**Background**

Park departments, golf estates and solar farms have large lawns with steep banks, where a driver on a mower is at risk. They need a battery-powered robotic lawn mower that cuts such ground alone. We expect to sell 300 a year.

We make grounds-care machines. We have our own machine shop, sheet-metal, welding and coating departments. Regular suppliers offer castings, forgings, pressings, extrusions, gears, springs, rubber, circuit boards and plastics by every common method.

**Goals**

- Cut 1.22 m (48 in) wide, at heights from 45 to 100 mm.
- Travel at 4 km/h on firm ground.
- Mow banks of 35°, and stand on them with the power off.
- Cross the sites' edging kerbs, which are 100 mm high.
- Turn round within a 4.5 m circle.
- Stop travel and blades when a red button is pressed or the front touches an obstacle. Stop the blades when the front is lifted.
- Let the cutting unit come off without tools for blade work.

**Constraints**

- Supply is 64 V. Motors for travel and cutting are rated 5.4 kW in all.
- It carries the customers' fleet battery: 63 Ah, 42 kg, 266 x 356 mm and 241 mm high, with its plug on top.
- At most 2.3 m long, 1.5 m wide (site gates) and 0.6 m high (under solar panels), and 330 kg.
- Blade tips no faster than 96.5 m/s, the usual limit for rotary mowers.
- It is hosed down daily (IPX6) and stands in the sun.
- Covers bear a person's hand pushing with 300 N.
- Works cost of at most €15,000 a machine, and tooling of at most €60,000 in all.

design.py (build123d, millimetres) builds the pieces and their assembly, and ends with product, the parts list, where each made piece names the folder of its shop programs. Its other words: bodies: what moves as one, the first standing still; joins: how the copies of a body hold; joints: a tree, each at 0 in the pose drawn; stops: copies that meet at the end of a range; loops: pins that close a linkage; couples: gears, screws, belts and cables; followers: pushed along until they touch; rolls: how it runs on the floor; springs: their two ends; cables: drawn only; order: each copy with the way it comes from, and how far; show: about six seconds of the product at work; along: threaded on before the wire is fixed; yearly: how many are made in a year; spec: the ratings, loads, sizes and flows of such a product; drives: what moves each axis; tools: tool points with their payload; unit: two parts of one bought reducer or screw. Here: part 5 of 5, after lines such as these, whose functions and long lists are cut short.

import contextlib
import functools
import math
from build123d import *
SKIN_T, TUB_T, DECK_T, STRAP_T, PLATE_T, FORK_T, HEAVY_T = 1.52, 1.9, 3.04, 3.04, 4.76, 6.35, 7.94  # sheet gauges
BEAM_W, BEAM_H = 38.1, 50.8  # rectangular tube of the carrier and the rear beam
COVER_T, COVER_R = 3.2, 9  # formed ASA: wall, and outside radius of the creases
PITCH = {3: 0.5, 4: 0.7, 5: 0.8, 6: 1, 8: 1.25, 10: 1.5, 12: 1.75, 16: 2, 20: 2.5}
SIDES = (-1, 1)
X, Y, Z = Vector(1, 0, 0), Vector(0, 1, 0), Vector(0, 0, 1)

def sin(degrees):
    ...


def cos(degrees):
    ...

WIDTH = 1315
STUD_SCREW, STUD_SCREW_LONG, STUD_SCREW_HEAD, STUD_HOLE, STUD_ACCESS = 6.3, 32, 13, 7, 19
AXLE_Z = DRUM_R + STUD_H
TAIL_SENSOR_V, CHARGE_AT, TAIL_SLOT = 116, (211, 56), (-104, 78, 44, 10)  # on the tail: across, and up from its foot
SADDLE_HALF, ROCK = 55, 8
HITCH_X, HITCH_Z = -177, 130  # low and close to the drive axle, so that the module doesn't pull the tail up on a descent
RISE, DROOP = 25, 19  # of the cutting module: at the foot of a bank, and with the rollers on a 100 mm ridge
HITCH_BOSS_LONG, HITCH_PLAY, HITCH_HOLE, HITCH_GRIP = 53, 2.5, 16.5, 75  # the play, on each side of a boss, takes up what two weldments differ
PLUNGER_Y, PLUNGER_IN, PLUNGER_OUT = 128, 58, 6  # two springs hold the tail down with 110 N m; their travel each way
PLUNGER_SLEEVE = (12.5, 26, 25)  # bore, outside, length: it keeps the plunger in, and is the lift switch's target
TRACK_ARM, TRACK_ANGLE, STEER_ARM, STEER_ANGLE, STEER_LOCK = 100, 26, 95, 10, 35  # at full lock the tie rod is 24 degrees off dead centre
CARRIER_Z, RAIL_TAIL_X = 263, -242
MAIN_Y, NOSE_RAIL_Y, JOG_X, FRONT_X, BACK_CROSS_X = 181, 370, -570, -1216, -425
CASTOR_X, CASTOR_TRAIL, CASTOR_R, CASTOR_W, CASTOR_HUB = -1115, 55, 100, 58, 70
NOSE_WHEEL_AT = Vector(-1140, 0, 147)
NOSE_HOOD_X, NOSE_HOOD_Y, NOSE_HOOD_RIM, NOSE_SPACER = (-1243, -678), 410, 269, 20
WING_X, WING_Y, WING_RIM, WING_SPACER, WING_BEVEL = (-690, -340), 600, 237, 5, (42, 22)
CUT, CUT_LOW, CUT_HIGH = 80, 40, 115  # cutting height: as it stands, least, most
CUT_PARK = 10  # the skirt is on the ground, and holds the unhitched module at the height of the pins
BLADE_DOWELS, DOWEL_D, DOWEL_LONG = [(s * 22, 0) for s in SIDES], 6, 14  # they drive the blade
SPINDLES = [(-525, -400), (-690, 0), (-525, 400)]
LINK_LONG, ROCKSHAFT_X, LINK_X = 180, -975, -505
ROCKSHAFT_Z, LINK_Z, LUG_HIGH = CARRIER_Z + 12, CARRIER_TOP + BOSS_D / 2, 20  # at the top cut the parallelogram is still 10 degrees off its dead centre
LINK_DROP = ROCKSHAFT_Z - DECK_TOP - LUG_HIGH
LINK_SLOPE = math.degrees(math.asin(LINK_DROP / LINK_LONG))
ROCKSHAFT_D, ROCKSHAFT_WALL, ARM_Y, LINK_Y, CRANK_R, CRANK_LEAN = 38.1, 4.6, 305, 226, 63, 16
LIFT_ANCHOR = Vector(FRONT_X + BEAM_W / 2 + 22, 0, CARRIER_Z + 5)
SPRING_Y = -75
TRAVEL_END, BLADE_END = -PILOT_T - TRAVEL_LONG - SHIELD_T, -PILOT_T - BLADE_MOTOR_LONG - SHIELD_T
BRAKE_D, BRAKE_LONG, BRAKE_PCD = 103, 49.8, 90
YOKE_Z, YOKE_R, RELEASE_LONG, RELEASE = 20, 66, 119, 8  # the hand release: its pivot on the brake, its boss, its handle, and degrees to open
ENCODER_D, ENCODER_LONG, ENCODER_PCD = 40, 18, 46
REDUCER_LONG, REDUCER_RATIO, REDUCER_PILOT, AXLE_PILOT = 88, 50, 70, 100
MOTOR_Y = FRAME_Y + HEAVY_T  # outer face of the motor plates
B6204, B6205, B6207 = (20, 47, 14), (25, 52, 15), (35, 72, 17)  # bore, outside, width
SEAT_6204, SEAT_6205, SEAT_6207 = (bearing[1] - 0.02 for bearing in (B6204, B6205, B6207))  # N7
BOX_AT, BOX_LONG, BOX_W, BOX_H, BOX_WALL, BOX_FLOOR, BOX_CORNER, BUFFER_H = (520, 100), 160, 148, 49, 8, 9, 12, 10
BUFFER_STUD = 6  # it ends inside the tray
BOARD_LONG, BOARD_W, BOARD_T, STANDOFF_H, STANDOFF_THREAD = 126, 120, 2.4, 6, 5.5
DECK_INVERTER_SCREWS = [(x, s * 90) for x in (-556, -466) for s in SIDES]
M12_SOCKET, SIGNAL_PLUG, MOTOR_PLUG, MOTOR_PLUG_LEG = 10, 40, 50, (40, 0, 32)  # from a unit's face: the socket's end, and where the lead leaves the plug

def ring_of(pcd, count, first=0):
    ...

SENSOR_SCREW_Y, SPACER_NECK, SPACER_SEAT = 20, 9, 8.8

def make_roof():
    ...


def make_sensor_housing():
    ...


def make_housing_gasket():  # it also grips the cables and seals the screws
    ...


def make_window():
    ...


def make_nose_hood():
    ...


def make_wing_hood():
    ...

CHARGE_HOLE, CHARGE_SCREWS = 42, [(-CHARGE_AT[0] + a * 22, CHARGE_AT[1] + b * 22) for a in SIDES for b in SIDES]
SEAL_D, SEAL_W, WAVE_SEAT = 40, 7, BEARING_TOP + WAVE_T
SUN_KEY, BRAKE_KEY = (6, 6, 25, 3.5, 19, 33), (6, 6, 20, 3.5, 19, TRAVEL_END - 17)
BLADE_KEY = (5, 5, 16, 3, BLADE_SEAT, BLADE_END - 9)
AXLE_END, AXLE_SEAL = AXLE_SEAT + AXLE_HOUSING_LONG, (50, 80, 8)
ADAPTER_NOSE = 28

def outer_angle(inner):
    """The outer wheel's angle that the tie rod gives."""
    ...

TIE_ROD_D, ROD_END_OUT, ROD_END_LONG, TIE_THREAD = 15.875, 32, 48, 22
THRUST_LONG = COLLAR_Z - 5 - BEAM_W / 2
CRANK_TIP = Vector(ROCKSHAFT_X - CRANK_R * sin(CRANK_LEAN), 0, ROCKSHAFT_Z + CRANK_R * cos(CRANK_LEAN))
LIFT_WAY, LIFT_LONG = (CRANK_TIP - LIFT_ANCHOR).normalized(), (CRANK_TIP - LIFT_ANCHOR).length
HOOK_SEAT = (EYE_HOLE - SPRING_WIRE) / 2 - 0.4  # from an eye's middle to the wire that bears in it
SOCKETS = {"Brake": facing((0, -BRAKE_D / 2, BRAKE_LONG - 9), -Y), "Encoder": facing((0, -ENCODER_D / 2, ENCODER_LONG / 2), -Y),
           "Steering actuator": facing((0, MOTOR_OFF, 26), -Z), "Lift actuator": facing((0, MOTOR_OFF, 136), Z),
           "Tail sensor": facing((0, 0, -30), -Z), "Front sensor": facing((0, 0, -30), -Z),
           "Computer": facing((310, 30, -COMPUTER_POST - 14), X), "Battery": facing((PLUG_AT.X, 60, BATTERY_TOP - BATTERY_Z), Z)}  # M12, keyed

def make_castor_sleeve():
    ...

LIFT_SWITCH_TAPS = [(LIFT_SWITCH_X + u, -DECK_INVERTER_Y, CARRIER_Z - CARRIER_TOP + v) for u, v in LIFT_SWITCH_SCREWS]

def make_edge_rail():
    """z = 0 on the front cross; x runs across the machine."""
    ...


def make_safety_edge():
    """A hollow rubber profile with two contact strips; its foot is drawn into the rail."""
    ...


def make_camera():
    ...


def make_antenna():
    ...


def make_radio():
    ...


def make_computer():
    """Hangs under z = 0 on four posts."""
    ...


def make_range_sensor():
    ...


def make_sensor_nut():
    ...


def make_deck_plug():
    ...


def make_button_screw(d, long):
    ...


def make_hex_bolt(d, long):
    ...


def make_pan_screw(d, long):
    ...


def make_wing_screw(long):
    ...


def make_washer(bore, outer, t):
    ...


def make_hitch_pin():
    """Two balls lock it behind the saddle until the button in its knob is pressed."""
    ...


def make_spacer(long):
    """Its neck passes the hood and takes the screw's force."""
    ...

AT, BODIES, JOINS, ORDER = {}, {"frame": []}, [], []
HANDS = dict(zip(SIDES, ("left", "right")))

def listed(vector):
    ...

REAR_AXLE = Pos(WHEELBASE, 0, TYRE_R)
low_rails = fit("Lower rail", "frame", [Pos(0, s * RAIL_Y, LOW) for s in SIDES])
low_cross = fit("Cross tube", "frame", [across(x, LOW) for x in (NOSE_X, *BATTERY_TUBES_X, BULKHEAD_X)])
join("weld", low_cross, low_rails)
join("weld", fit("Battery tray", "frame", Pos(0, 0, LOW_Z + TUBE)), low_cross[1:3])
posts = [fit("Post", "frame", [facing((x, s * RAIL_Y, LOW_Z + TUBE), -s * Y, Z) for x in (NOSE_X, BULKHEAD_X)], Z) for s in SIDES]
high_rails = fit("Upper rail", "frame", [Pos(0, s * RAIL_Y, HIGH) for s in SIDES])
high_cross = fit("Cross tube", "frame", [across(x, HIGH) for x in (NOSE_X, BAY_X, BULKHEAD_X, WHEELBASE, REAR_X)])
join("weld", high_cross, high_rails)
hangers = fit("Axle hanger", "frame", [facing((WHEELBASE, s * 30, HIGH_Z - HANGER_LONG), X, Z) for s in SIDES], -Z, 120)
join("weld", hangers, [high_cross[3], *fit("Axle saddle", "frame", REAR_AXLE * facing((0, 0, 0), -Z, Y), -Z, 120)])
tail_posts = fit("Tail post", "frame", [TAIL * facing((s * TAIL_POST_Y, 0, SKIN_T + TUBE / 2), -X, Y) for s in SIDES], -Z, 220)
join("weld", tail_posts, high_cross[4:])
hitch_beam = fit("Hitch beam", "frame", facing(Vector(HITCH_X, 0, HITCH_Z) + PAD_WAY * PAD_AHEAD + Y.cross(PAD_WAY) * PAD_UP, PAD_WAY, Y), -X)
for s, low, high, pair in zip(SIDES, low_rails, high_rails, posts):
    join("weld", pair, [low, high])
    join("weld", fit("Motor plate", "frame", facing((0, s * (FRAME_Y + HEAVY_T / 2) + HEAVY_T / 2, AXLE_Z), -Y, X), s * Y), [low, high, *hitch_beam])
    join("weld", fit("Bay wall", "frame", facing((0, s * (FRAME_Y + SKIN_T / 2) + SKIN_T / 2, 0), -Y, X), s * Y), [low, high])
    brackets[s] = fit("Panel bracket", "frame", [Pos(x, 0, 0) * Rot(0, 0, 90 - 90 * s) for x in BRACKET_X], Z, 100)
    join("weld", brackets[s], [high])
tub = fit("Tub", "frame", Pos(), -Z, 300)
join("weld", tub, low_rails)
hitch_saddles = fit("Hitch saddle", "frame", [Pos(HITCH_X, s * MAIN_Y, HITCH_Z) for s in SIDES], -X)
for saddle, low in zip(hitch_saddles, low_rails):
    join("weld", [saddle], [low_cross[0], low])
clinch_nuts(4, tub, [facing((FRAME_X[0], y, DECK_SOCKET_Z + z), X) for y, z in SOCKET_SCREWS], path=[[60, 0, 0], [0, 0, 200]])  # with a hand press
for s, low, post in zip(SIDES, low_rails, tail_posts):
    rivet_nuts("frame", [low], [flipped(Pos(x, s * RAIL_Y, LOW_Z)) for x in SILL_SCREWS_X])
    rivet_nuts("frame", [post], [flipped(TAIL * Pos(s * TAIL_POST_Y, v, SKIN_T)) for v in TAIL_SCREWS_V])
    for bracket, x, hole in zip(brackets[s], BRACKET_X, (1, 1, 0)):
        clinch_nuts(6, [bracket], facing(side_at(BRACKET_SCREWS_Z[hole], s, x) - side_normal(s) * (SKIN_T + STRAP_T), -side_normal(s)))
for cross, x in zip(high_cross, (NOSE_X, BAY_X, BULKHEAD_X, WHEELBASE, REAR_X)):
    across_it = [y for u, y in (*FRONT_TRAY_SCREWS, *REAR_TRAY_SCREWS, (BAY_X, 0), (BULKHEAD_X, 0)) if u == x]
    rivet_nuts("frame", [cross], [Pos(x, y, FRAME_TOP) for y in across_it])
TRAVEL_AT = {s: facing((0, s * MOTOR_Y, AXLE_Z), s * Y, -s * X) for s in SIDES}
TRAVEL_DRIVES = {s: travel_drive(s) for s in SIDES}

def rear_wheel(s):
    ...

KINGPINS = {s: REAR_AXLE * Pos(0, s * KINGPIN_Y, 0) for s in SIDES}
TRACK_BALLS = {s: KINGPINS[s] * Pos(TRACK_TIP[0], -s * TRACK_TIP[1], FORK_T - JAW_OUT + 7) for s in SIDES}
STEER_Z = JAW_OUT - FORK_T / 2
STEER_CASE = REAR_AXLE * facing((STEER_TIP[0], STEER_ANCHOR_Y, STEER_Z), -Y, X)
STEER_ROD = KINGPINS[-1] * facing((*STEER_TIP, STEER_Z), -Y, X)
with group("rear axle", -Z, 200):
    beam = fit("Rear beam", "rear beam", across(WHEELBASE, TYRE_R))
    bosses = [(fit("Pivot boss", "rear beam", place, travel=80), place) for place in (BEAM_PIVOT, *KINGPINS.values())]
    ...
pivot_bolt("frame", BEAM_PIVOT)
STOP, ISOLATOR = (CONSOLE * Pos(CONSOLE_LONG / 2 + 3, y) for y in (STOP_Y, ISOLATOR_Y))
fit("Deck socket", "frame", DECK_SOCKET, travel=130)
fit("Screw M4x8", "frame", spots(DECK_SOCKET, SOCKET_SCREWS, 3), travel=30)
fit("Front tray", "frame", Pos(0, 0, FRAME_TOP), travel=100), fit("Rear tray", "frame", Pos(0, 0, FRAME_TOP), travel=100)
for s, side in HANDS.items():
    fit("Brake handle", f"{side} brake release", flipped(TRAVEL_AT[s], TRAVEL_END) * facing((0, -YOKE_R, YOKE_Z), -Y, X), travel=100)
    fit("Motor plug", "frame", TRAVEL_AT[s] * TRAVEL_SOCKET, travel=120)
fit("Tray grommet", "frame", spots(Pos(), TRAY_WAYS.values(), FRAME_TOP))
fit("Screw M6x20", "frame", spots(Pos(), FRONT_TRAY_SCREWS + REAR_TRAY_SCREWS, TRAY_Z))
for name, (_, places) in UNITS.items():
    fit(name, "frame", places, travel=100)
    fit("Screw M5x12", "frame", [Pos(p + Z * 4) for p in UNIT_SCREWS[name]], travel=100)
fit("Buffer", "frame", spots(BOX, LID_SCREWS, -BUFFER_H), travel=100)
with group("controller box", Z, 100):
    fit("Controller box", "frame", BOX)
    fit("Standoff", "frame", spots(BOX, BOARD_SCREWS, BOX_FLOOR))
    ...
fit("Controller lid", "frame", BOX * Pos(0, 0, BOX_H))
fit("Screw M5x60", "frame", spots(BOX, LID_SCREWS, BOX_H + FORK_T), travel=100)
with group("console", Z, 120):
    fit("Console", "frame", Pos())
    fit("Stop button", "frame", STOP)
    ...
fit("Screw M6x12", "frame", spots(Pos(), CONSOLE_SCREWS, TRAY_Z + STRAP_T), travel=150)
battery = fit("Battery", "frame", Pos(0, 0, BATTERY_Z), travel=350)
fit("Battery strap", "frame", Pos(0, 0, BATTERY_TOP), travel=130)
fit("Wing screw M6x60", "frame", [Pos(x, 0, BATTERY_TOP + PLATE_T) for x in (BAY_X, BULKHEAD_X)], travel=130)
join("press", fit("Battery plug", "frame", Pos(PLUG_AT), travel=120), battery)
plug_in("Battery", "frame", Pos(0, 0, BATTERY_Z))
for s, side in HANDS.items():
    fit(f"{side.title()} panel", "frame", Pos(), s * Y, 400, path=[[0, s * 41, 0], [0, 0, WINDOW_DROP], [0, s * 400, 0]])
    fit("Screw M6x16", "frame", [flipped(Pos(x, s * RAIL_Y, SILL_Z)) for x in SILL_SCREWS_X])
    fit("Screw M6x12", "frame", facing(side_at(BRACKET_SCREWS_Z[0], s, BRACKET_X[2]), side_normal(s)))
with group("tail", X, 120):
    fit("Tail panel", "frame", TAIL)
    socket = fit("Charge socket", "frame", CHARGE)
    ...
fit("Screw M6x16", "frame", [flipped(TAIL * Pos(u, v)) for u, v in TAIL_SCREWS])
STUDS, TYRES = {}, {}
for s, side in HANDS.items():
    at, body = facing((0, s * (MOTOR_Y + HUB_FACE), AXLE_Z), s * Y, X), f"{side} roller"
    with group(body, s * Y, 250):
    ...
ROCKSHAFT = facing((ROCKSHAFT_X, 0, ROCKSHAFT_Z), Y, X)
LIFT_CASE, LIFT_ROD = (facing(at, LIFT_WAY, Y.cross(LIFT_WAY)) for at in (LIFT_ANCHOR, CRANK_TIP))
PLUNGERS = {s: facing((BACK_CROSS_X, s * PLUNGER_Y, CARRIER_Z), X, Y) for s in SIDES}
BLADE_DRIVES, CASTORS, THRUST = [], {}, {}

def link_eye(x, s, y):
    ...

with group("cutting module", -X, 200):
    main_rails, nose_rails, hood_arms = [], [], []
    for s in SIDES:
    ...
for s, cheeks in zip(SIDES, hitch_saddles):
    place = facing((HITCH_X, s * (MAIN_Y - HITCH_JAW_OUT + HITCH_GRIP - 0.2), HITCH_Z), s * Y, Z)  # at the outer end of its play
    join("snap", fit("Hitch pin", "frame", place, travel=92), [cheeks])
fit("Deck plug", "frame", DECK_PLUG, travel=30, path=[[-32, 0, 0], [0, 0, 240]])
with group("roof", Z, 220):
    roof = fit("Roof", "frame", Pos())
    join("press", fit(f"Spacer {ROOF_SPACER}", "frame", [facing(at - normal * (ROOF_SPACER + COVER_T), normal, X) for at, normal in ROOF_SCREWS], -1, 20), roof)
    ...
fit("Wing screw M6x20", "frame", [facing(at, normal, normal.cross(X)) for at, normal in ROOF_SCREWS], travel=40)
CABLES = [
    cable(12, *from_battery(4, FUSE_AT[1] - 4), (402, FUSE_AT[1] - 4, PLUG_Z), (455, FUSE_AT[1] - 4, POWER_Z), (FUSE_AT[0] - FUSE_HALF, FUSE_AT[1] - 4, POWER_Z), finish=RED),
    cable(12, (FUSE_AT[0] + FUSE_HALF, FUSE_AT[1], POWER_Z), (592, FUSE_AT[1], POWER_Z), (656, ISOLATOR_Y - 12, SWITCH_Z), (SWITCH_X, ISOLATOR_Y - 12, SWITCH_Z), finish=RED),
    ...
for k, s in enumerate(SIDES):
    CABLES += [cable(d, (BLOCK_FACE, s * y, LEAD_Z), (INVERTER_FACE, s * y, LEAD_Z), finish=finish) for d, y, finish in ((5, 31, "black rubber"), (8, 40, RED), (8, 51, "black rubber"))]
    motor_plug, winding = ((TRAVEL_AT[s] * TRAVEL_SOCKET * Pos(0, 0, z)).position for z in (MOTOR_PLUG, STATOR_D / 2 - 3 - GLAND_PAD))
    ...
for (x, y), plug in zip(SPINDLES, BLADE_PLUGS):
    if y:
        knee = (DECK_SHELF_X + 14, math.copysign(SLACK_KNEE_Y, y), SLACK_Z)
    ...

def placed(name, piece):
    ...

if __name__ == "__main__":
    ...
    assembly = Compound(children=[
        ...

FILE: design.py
        *placed("Castor sleeve", make_castor_sleeve()),  # Castor sleeve
        *placed("Bolt M12x100", make_hex_bolt(12, 100)),  # Bolt M12x100
        *placed("Front sensor", make_range_sensor()),  # Front sensor
        *placed("Front sensor nut", make_sensor_nut()),  # Front sensor nut
        *placed("Edge rail", make_edge_rail()),  # Edge rail
        *placed("Safety edge", make_safety_edge()),  # Safety edge
        *placed("Spacer 20", make_spacer(NOSE_SPACER)),  # Spacer 20
        *placed("Nose hood", make_nose_hood()),  # Nose hood
        *placed("Hood washer", make_washer(6.4, 18, 1.6)),  # Hood washer
        *placed("Screw M6x40", make_button_screw(6, 40)),  # Screw M6x40
        *placed("Spacer 5", make_spacer(WING_SPACER)),  # Spacer 5
        *placed("Wing hood", make_wing_hood()),  # Wing hood
        *placed("Screw M6x25", make_button_screw(6, 25)),  # Screw M6x25
        *placed("Hitch pin", make_hitch_pin()),  # Hitch pin
        *placed("Deck plug", make_deck_plug()),  # Deck plug
        *placed("Roof", make_roof()),  # Roof
        *placed("Housing gasket", make_housing_gasket()),  # Housing gasket
        *placed("Camera", make_camera()),  # Camera
        *placed("Antenna", make_antenna()),  # Antenna
        *placed("Radio", make_radio()),  # Radio
        *placed("Sensor housing", make_sensor_housing()),  # Sensor housing
        *placed("Window", make_window()),  # Window
        *placed("Computer", make_computer()),  # Computer
        *placed("Housing screw", make_pan_screw(5.5, 38)),  # Housing screw
        *placed("Wing screw M6x20", make_wing_screw(20)),  # Wing screw M6x20
    ])

# ================================================================ product
BLACK, PURPLE, PALE = "black paint", "#7a3fb8 paint", "#dcd8d2 plastic"
MADE = [
    ("mild steel S235", BLACK, "Lower rail, Upper rail, Cross tube, Post, Axle hanger, Tail post, Hitch beam, Motor plate, Panel bracket, Axle saddle, Hitch saddle, "
     "Pivot boss, Hitch boss, Castor boss, Rear beam, Steering anchor, Steering stop, Tie rod, Drum, Hoop, Main rail, Jog, Left nose rail, Right nose rail, Front cross, Cross end, Edge arm, Arm end, Back cross, Hood bow, Hood arm, "
     "Hitch leg, Droop stop, Lift anchor, Nose cheek, Sensor tab, Fork crown, Fork cheek, Deck shell, Baffle, Discharge guard, Guard cheek, Front lug, Rear lug, Side plate, Battery strap, Console"),
    ("mild steel S235", PURPLE, "Keeper, Keeper pin, Lift link, Crank, Spring crank"),
    ("mild steel S235", "zinc steel", "Hub spacer, Eccentric"),
    ("structural steel S355", BLACK, "Stub axle, Left knuckle, Right knuckle, Castor spindle"),
    ("structural steel S355", PURPLE, "Dish, Rockshaft, Lift arm, Link pin"),
    ("steel DC01", BLACK, "Tub, Battery tray, Left panel, Right panel, Tail panel, Bay wall"),
    ("steel C45", "bright steel", "Travel shaft, Blade shaft"),
    ("steel C45", "zinc steel", "Drive hub, Blade adapter, Plunger"),
    ("alloy steel 42CrMo4", "bright steel", "Axle"),
    ("alloy steel 42CrMo4", BLACK, "Blade"),
    ("spring steel", "zinc steel", "Assist spring, Thrust spring"),
    ("aluminium 6063-T6", "black anodised aluminium", "Travel housing, Blade housing"),
    ("aluminium 6061-T6", "black anodised aluminium", "Flange shield, Top shield, End shield, Axle housing, Controller box"),
    ("aluminium 6061-T6", PURPLE, "Rear hub"),
    ("aluminium 5052-H32", "aluminium", "Front tray, Rear tray, Inverter plate, Controller lid"),
    ("ASA", PALE, "Roof, Nose hood, Wing hood"),
    ("ASA", "#202838 plastic", "Sensor housing"),
    ("acrylic", "#151a24 plastic", "Window"),
    ("PA6-GF30", "#e6e4de plastic", "Stud"),
    ("acetal (POM)", "black plastic", "Thrust cap"),
    ("rubber EPDM", "black rubber", "Housing gasket"),
    ("FR4", "green plastic", "Controller board")]


def thread(male, d, start, end, pitch=None):
    start, end = (p if isinstance(p, tuple) else (0, 0, p) for p in (start, end))
    return {"male": male, "d": d, "pitch": pitch or PITCH[d], "from": listed(start), "to": listed(end)}


def unit(sold_as, *parts):
    """The parts (name, material, finish, grams, threads...) of one bought unit."""
    return {name: {"bought": sold_as, "material": material, "finish": finish, "grams": grams, **({"threads": threads} if threads else {})}
            for name, material, finish, grams, *threads in parts}


def tapped(d, points, z0, z1):
    return [thread(False, d, (x, y, z0), (x, y, z1)) for x, y in points]


def m12_socket(name):
    return thread(True, 12, *[tuple((SOCKETS[name] * Pos(0, 0, z)).position) for z in (1, M12_SOCKET)], 1)


STANDARD = {"ISO4762": "Screw M3x6, Screw M5x60, Screw M5x80, Screw M5x120, Screw M8x120",
            "ISO7380": "Screw M4x8, Screw M4x12, Screw M5x12, Screw M6x12, Screw M6x16, Screw M6x20, Screw M6x25, Screw M6x40",
            "ISO4017": "Bolt M8x16, Bolt M8x25, Bolt M10x20, Bolt M10x35, Bolt M10x40, Bolt M12x20, Bolt M12x100",
            "ISO7040": "Lock nut M6, Lock nut M8, Lock nut M10, Lock nut M12, Lock nut M20", "ISO4035": "Thin nut M10, Thin nut M12",
            "ISO7089": "Washer M8, Washer M12, Washer M20", "CLINCH": "Clinch nut M4, Clinch nut M6", "GLAND": "Gland M12"}
STEEL, ALLOY, BARE, GREY, DARK, RED_PLASTIC = "steel", "aluminium", "bright steel", "grey plastic", "black plastic", "#d0201a plastic"
ROOF_TAPS = tapped(4, [(0, s * SENSOR_SCREW_Y) for s in SIDES], 0, 9)
PIECES = {name: {"folder": name.lower().replace(" ", "_"), "material": material, "finish": finish} for material, finish, names in MADE for name in names.split(", ")}
PIECES |= {name: {"bought": f"{norm} {name.split()[-1]}", **({"finish": "zinc steel"} if norm == "ISO7380" else {})} for norm, names in STANDARD.items() for name in names.split(", ")}
PIECES |= {"Housing screw": {"bought": "TAPPING 5.5x38"}, "Dowel": {"bought": f"ISO2338 {DOWEL_D}x{DOWEL_LONG}"}}

for parts in [
    unit("frameless brushless motor 115 x 40, 64 V 1500 W, 4.8 N m at 3000 rpm, 10.7 peak", ("Travel stator", STEEL, "copper", 2100), ("Travel rotor", STEEL, BARE, 950)),
    unit("frameless brushless motor 115 x 22 with Hall sensors, 64 V 800 W, 2.1 N m at 3700 rpm, 6.2 peak", ("Blade stator", STEEL, "copper", 1300), ("Blade rotor", STEEL, BARE, 520)),
    unit("enclosed spring-applied brake 8 N m, 24 V, bore 19, 103 x 49.8, IP66, with latching hand release",
         ("Brake", STEEL, "zinc steel", 2100, m12_socket("Brake"), *tapped(3, ring_of(ENCODER_PCD, 2), BRAKE_LONG, BRAKE_LONG - 6)), ("Brake disc", STEEL, "blackened steel", 160),
         ("Brake yoke", STEEL, "zinc steel", 100, thread(False, 8, (0, -YOKE_R, YOKE_Z), (0, 10 - YOKE_R, YOKE_Z)))),
    unit("lever rod M8 x 120 with ball knob 25", ("Brake handle", STEEL, "zinc steel", 58, thread(True, 8, 0, -9))),
    unit("incremental encoder 40 mm, bore 8, 1024 lines with commutation tracks, 5 V, IP67 with flange gasket", ("Encoder", "PBT", DARK, 45, m12_socket("Encoder")), ("Encoder disc", ALLOY, ALLOY, 8)),
    unit("planetary reducer 50:1, 500 N m, flange 180, splined output, oil-filled", ("Reducer", ALLOY, BLACK, 3400), ("Reducer sun", STEEL, BARE, 170), ("Reducer carrier", STEEL, BARE, 3300)),
    *[unit("sealed ball bearing {}-2RS, {} x {} x {}".format(number, *size), (f"Bearing {number} inner ring", "bearing steel", BARE, inner), (f"Bearing {number} outer ring", "bearing steel", BARE, outer))
      for number, size, inner, outer in ((6204, B6204, 36, 70), (6205, B6205, 46, 82), (6207, B6207, 105, 185))],
    unit("electric linear actuator 24 V, 1200 N, 40 mm/s, stroke 150, IP66, self-locking, with potentiometer and adjustable end switches", ("Steering actuator", ALLOY, BLACK, 1250, m12_socket("Steering actuator")), ("Steering rod", "stainless steel", BARE, 350)),
    unit("electric linear actuator 24 V, 3000 N, 15 mm/s, stroke 50, IP66, self-locking, with potentiometer and adjustable end switches", ("Lift actuator", ALLOY, BLACK, 1100, m12_socket("Lift actuator")), ("Lift rod", "stainless steel", BARE, 200)),
    unit("PTFE-lined male rod end M10 x 48", ("Rod end", STEEL, "zinc steel", 37, thread(True, 10, (19, 0, 0), (ROD_END_LONG, 0, 0))), ("Rod end ball", "bearing steel", "chrome", 17)),
    unit("turf tyre 14 x 5.50-6 on a steel rim, 4 x M8 on 84", ("Rim", STEEL, PURPLE, 1400), ("Tyre", "rubber", "black rubber", 3100)),
    unit("polyurethane wheel 200 x 58 with ball bearings, bore 12", ("Castor wheel", "polyurethane", DARK, 1050), ("Castor sleeve", STEEL, "zinc steel", 110)),
    unit("LiFePO4 battery pack 64 V 63 Ah (4 kWh) with protection board, thermistors and CAN, IP67", ("Battery", STEEL, "dark grey paint", 42000, m12_socket("Battery"))),
    unit("angled two-pole battery plug 250 A with charge contacts, keyed, IP67", ("Battery plug", "PC", GREY, 260)),
    # The signal leads run beside the motors' leads, so their screens go through the plugs' metal shells.
    unit("screened circular plug M12, keyed to suit its unit, IP67", ("Signal plug", "brass", "nickel", 26, thread(False, 12, 2, M12_SOCKET, 1))),
    unit("keyed motor socket M23 with M16 shank, 3 x 35 A (80 A for seconds) and 5 signal contacts, IP67", ("Motor socket", "brass", "nickel", 40, thread(True, 16, 0, -8, 1.5), thread(True, 23, 5, 18, 1))),
    *[unit(f"keyed {kind} motor plug M23, 3 x 35 A (80 A for seconds) and 5 signal contacts, IP67", (name, "brass", "nickel", grams, thread(False, 23, 6, 18, 1)))
      for kind, name, grams in (("straight", "Motor plug", 80), ("angled", "Angled motor plug", 100))],
    unit("traction inverter 64 V 80 A peak with brake output, encoder and enable inputs and CAN, IP67", ("Travel inverter", ALLOY, ALLOY, 1100)),
    unit("three-channel blade inverter 64 V 3 x 40 A peak with short-circuit braking, actuator output, sensor and enable inputs and CAN, IP67",
         ("Deck inverter", ALLOY, ALLOY, 2300, *tapped(5, DECK_INVERTER_SCREWS, 0, -10), *[thread(False, 4, (x, y, z), (x, y + 7, z)) for x, y, z in LIFT_SWITCH_TAPS])),
    unit("inductive proximity switch 16 x 42 x 8, range 4 mm, 24 V, IP67", ("Lift switch", "PBT", DARK, 15)),
    unit("pressure-sensitive safety edge 24 x 24 x 1315 in its rail, IP67", ("Edge rail", ALLOY, "black anodised aluminium", 330), ("Safety edge", "rubber", "black rubber", 375)),
    unit("sealed two-pole distribution block 300 A with branch fuses and CAN junction, IP67", ("Distribution block", "PA6", DARK, 520)),
    unit("sealed fuse holder with fuse 80 V 250 A", ("Fuse holder", "PA6", DARK, 160)),
    unit("sealed contactor 100 V 300 A with precharge, coil 24 V", ("Contactor", "PA6", DARK, 430)),
    unit("DC converter 64 V to 24 V 15 A with input fuse, IP67", ("Converter", ALLOY, ALLOY, 480)),
    unit("stereo camera 5 V 3 W, IP67", ("Camera", ALLOY, DARK, 120, *ROOF_TAPS)),
    unit("RTK GNSS antenna 5 V, IP67", ("Antenna", "ASA", GREY, 130, *ROOF_TAPS)),
    unit("radio receiver and video link 2.4 GHz, 5 V, IP67", ("Radio", "ABS", DARK, 45, *ROOF_TAPS)),
    unit("navigation computer 24 V 20 W with RTK receiver and inertial sensor, IP67", ("Computer", ALLOY, "black anodised aluminium", 750, m12_socket("Computer"))),
    unit("emergency stop button 22 mm, 60 mm head, twist release, 2 NC, sealed contact block", ("Stop button", "PA6", DARK, 14, thread(True, 22, -13, -0.5, 1.5)), ("Stop head", "PA6", RED_PLASTIC, 24),
         ("Stop nut", "PA6", GREY, 4, thread(False, 22, -STRAP_T - 6, -STRAP_T, 1.5)), ("Stop contacts", "PA6", GREY, 28)),
    # The tail bay is vented and gets spray, so its switchgear is ordered sealed.
    unit("battery isolator switch 100 V 300 A, IP67, with terminal boots", ("Isolator", "PA6", DARK, 190, thread(True, 22, 0, 10, 1.5)), ("Isolator bezel", "PA6", RED_PLASTIC, 20, thread(False, 22, 0, 10, 1.5)),
         ("Isolator knob", "PA6", RED_PLASTIC, 22)),
    unit("charge socket 80 V 20 A with cap, IP67", ("Charge socket", "PA6", DARK, 90, *tapped(4, [(u + CHARGE_AT[0], v - CHARGE_AT[1]) for u, v in CHARGE_SCREWS], 0, 6)),
         ("Charge cap", "TPE", "white plastic", 12)),
    *[unit(f"ultrasonic sensor M18, 24 V, range {reach} m, IP67", (name, "PBT", DARK, 25, thread(True, 18, -30, 0, 1), m12_socket(name)), (nut, "PBT", DARK, 2, thread(False, 18, 0, 4, 1)))
      for name, nut, reach in (("Tail sensor", "Sensor nut", 1), ("Front sensor", "Front sensor nut", 2))],
    unit("locking circular socket 2 x 150 A and 4 signal contacts, IP67", ("Deck socket", "PA6", DARK, 110, thread(True, 36, 5, 20, 2))),
    unit("angled locking circular plug 2 x 150 A and 4 signal contacts, IP67", ("Deck plug", "PA6", DARK, 130, thread(False, 36, 7, 20, 2))),
    unit("tube plug for 2 x 1.5 in tube", ("Tube plug", "LDPE", DARK, 10)),
    unit("flanged composite bush 16 x 18 x 17, flange 24", ("Pivot bush", STEEL, "tin-plated steel", 8.3)),
    unit("flanged plain bush 18 x 20 x 9, flange 26", ("Link bush", STEEL, "tin-plated steel", 5.8)),
    unit("plain bush 10 x 12 x 6", ("Eye bush", STEEL, "tin-plated steel", 1.6)),
    unit("shim washer DIN 988 16 x 22 x 2", ("Shim", STEEL, BARE, 2.8)),
    unit("snap-on hub cap for a 62 mm hub", ("Hub cap", "LDPE", DARK, 18)),
    *[unit("rotary shaft seal {} x {} x {}, type AS, nbr".format(*size), (name, "rubber", "black rubber", grams))
      for name, size, grams in (("Motor seal", (20, SEAL_D, SEAL_W), 12), ("Blade seal", (ADAPTER_NOSE, SEAL_D, SEAL_W), 9), ("Axle seal", AXLE_SEAL, 45))],
    unit("bore circlip DIN 472 72 x 2.5, groove 75 x 2.65", ("Circlip", "spring steel", "blackened steel", 18)),
    unit("bore circlip DIN 472 47 x 1.75, groove 49.5 x 1.85", ("Motor circlip", "spring steel", "blackened steel", 6.5)),
    unit(f"ball lock pin 16 x {HITCH_GRIP} with round knob", ("Hitch pin", "stainless steel 304", "stainless steel", 190)),
    unit("sealing washer 12 x 16 x 1 for an M12 cable gland", ("Gland washer", "rubber", "black rubber", 0.1)),
    unit("rubber grommet for a 16 mm hole in 8 mm plate", ("Tray grommet", "rubber", "black rubber", 2)),
    unit("rubber grommet for a 25 mm hole in 2.5 mm plate", ("Tube grommet", "rubber", "black rubber", 2)),
    unit("hexagon flange thread-forming screw for plastics 6.3 x 32, zinc flake", ("Stud screw", STEEL, "zinc steel", 8, thread(True, STUD_SCREW, 0, -STUD_SCREW_LONG, -2.7))),
    unit("knurled steel rivet nut M6, flush head, 9 x 14.5", ("Rivet nut", STEEL, "zinc steel", 3.6, thread(False, 6, -5.5, -14.5))),
    unit("flanged composite bush 25 x 28 x 16.5, flange 35", ("Castor bush", STEEL, "tin-plated steel", 20)),
    unit("wave washer for a 47 mm bearing seat, 46 x 40, 2 mm free, 150 N at 1 mm", ("Wave washer", "spring steel", "blackened steel", 1.6)),
    unit("O-ring 173 x 2.5, nbr", ("Lid seal", "rubber", "black rubber", 3.3)),
    unit("hexagon standoff M3 x 6, male and female, 5 across flats", ("Standoff", "brass", "nickel", 1.1, thread(True, 3, 0, -4.5), thread(False, 3, STANDOFF_H, STANDOFF_H - 4.5))),
    *[unit(f"large washer {size}, zinc steel", (name, STEEL, "zinc steel", grams)) for name, size, grams in
      (("Hood washer", "ISO 7093 6.4 x 18 x 1.6", 2.8), ("Spindle washer", "ISO 7094 11 x 34 x 3", 19), ("Blade washer", "ISO 7094 13.5 x 44 x 4", 43))],
    unit("rubber buffer mount 20 x 10 M5, stud 6 mm and tapped hole", ("Buffer", "rubber", "black rubber", 11, thread(True, 5, 0, -BUFFER_STUD), thread(False, 5, BUFFER_H, BUFFER_H - 5.5))),
    unit("steel spacer {} x {} x {}, zinc plated".format(*PLUNGER_SLEEVE), ("Plunger sleeve", STEEL, "zinc steel", 80)),
    *[unit(f"steel shoulder spacer 6.4 x 18 x {long}, neck 9 x {COVER_T}", (f"Spacer {long}", STEEL, "zinc steel", round(1.75 * long + 0.8, 1))) for long in (WING_SPACER, NOSE_SPACER)],
    *[unit(f"wing screw M6 x {long}, DIN 316, {finish}", (f"Wing screw M6x{long}", STEEL, finish, grams, thread(True, 6, -long, 0))) for long, finish, grams in ((20, "blackened steel", 13), (60, "zinc steel", 21))],
    *[unit(f"shoulder screw {d} x {long}, M{m}, ISO 7379, 12.9", (f"Shoulder screw {d}x{long}", "alloy steel 12.9", "blackened steel", grams, thread(True, m, 0, -tip)))
      for d, long, m, tip, grams in ((10, 25, 8, 13, 29), (16, 80, 12, 18, 174))],
    *[unit(f"parallel key DIN6885 A {w} x {h} x {long}, 42CrMo4 quenched and tempered", (f"Key {w}x{h}x{long}", "alloy steel 42CrMo4", BARE, round(w * h * long * 0.0075, 1)))
      for w, h, long, *_ in (SUN_KEY, BRAKE_KEY, BLADE_KEY)]]:
    PIECES |= parts


def hinge(name, on, place, axis, moves=None, **words):
    return {"name": name, "type": "hinge", "on": on, "moves": moves or name, "at": listed(place.position), "axis": listed(axis), **words}


def pin(between, place, axis):
    return {"between": between, "at": listed(place.position), "axis": listed(axis)}


def lift_stroke(cut):
    lean = CRANK_LEAN + LINK_SLOPE - math.degrees(math.asin((LINK_DROP + CUT - cut) / LINK_LONG))
    return round((Vector(ROCKSHAFT_X - CRANK_R * sin(lean), 0, ROCKSHAFT_Z + CRANK_R * cos(lean)) - LIFT_ANCHOR).length - LIFT_LONG, 1)


def steer_stroke(angle):
    """The steering actuator's travel to an angle of the left wheel, its front turned inward."""
    tip = KINGPINS[-1].position + Vector(-STEER_ARM * cos(STEER_ANGLE + angle), STEER_ARM * sin(STEER_ANGLE + angle), STEER_Z)
    return round((tip - STEER_CASE.position).length - (STEER_ROD.position - STEER_CASE.position).length, 2)


LIFT_RANGE, STEER_RANGE = [lift_stroke(CUT_HIGH), lift_stroke(CUT_PARK)], [steer_stroke(STEER_LOCK), steer_stroke(-outer_angle(STEER_LOCK))]
BLADES = [f"blade {k + 1}" for k in range(len(SPINDLES))]
JOINTS = [
    hinge("rear beam", "frame", REAR_AXLE, X, range=[-ROCK, ROCK], holds_by="load"),  # the ground sets it
    hinge("carrier", "frame", Pos(HITCH_X, 0, HITCH_Z), Y, range=[-DROOP, RISE], holds_by="load"),  # the ground sets it
    hinge("nose wheel", "carrier", Pos(NOSE_WHEEL_AT), -Y),
    hinge("steering case", "rear beam", STEER_CASE, Z),
    {"name": "steer", "type": "slide", "on": "steering case", "moves": "steering rod", "at": listed(STEER_ROD.position), "axis": listed(-Y), "range": STEER_RANGE},
    hinge("rockshaft", "carrier", ROCKSHAFT, Y),
    hinge("deck", "rockshaft", link_eye(ROCKSHAFT_X, 1, ARM_Y), Y),
    hinge("lift case", "carrier", LIFT_CASE, Y),
    {"name": "lift", "type": "slide", "on": "lift case", "moves": "lift rod", "at": listed(CRANK_TIP), "axis": listed(LIFT_WAY), "range": LIFT_RANGE},
    *[hinge(name, "deck", Pos(x, y, CUT), -Z) for name, (x, y) in zip(BLADES, SPINDLES)],
    {"name": "stop", "type": "slide", "on": "frame", "moves": "stop head", "at": listed(STOP.position), "axis": listed(-Plane(STOP).z_dir), "range": [0, 5]},
    hinge("isolator", "frame", ISOLATOR, Plane(ISOLATOR).z_dir, "isolator knob", range=[0, 90], holds_by=KNOB + switch)]
for s, side in HANDS.items():
    JOINTS += [hinge(f"{side} roller", "frame", Pos(0, s * MOTOR_Y, AXLE_Z), -Y), hinge(f"{side} rotor", "frame", Pos(0, s * MOTOR_Y, AXLE_Z), -Y),
               hinge(f"{side} brake release", "frame", TRAVEL_AT[s] * Pos(0, 0, TRAVEL_END - YOKE_Z), -s * X, range=[0, RELEASE], holds_by=TRAVEL_DRIVES[s][2]),
               {"name": f"{side} plunger", "type": "slide", "on": "carrier", "moves": f"{side} plunger", "at": listed(PLUNGERS[s].position), "axis": listed(X), "range": [-PLUNGER_IN, PLUNGER_OUT]},
               hinge(f"{side} knuckle", "rear beam", KINGPINS[s], Z), hinge(f"{side} rear wheel", f"{side} knuckle", rear_wheel(s), -Y),
               hinge(f"{side} link", "carrier", Pos(LINK_X, s * MAIN_Y, LINK_Z), Y),
               hinge(f"{side} castor", "carrier", Pos(CASTOR_X, s * NOSE_RAIL_Y, CARRIER_Z), Z),
               hinge(f"{side} castor wheel", f"{side} castor", Pos(CASTOR_X + CASTOR_TRAIL, s * NOSE_RAIL_Y, CASTOR_R), -Y)]
JOINTS.append(hinge("tie rod", "left knuckle", TRACK_BALLS[-1], Z))

product = {
    "name": "Robot mower",
    "yearly": 300,
    "pieces": PIECES,
    "bodies": BODIES,
    "joins": JOINS,
    "joints": JOINTS,
    "stops": [{"joint": joint, "at": at, "between": pair} for joint, at, pair in
              (*[("rear beam", s * ROCK, [*beam, "Axle saddle-1"]) for s in SIDES],
               ("carrier", -DROOP, [*droop_stops[-1], hitch_saddles[0]]), ("carrier", RISE, [legs[-1][0], *hitch_beam]),
               ("steer", STEER_RANGE[0], ["Left knuckle-1", lock_stops[0]]), ("steer", STEER_RANGE[1], ["Right knuckle-1", lock_stops[1]]))],
    "followers": [{"joint": f"{side} plunger", "between": [THRUST[s][2], *hitch_beam], "toward": 1} for s, side in HANDS.items()],
    "loops": [pin(["steering rod", "left knuckle"], STEER_ROD, Z), pin(["tie rod", "right knuckle"], TRACK_BALLS[1], Z), pin(["lift rod", "rockshaft"], LIFT_ROD, Y),
              *[pin([f"{side} link", "deck"], link_eye(LINK_X, s, LINK_Y), Y) for s, side in HANDS.items()]],
    "couples": [{"follows": f"{side} rotor", "drive": f"{side} roller", "ratio": REDUCER_RATIO, "between": TRAVEL_DRIVES[s][1], "unit": True} for s, side in HANDS.items()],
    "springs": [{"copy": SPRING[0], "from": ["carrier", listed(LIFT_ANCHOR + Y * SPRING_Y + LIFT_WAY * HOOK_SEAT)], "to": ["rockshaft", listed(CRANK_TIP + Y * SPRING_Y - LIFT_WAY * HOOK_SEAT)]},
                *[{"copy": THRUST[s][0], "from": ["carrier", listed((PLUNGERS[s] * Pos(0, 0, BEAM_W / 2)).position)],
                   "to": [f"{side} plunger", listed((PLUNGERS[s] * Pos(0, 0, BEAM_W / 2 + THRUST_LONG)).position)]} for s, side in HANDS.items()]],
    "rolls": {"along": [-1, 0, 0], "wheels": [wheel for s, side in HANDS.items() for wheel in
                                              ([f"{side} roller", *STUDS[s]], [f"{side} rear wheel", *TYRES[s]], [f"{side} castor wheel", *CASTORS[s]])]},
    "drives": [*[{"joint": f"{side} roller", "by": TRAVEL_DRIVES[s][0], "rated": 215, "peak": 480, "speed": 330, "brake": True} for s, side in HANDS.items()],
               *[{"joint": name, "by": by, "rated": 2.1, "peak": 6.2, "speed": 22200} for name, by in zip(BLADES, BLADE_DRIVES)],
               {"joint": "steer", "by": STEER_BY, "rated": 1200, "peak": 1200, "speed": 40, "brake": True},
               {"joint": "lift", "by": LIFT_BY, "rated": 3000, "peak": 3000, "speed": 15, "brake": True}],
    "tools": [{"on": "Blade-2", "at": [*SPINDLES[1], CUT], "payload_kg": 0}],
    # Supply rails
    #   64 V, 95 A rated and 250 A peak: battery, 250 A plug, 250 A fuse, 300 A isolator, contactor and distribution block (35 mm2, red; the minus runs beside it).
    #     From the block: each travel inverter (60 A peak from the rail for 80 A in the motor; 80 A fuse, 10 mm2, and a lead with CAN and enable),
    #     and through the deck socket and plug the deck inverter (43 A rated, 130 A peak; 125 A slow fuse, 2 x 16 mm2 with CAN and enable).
    #   24 V, 15 A: the converter, fed ahead of the contactor, to the controller board; from there the contactor's coil, the computer and the tail sensor.
    #   5 V: from the computer to the camera, the antenna and the radio.
    # Each travel inverter drives its motor (orange), releases its brake (24 V) and reads its encoder.
    # The deck inverter drives the three blade motors (orange, with their Hall wires) and the lift actuator (24 V, with its potentiometer).
    #   It reads the safety edge, the two front sensors and the lift switch: each stops the blades, and the first two the rollers too.
    # The controller board drives the steering actuator (24 V, 5 A, with its potentiometer) and talks CAN to the block, the battery and the computer.
    # The stop button's two contacts feed the contactor's coil, the relay that supplies the steering bridge, and the three inverters' enable inputs.
    #   With it pressed no drive has a supply, the brakes close and the deck inverter shorts the blade motors; the enable line still stops them if the contactor welds.
    # The charge socket goes through the battery plug to the pack's protected charge port (15 A).
    # Motors, brakes, encoders, actuators, range sensors, computer and battery each have a keyed socket; the other end of the lead is fast in its controller.
    "cables": CABLES,
    "order": ORDER,
    "show": [{"move": {"lift": LIFT_RANGE[0]}, "seconds": 1},
             {"move": {"lift": lift_stroke(CUT_LOW), **dict.fromkeys(BLADES, 720)}, "seconds": 1},
             {"move": {"roll": 900, **dict.fromkeys(BLADES, 3600)}, "seconds": 2, "steady": True},
             {"move": {"steer": STEER_RANGE[0], **dict.fromkeys(BLADES, 4680)}, "seconds": 0.8},
             {"move": {"steer": STEER_RANGE[1], "lift": LIFT_RANGE[0], **dict.fromkeys(BLADES, 5760)}, "seconds": 1},
             {"move": {"steer": 0, "lift": 0}, "seconds": 0.6}],
    "spec": {"size": [2024, WIDTH, 540], "grams": 290000, "volts": 64, "watts": 5400, "ip": 6}}  # IPX6
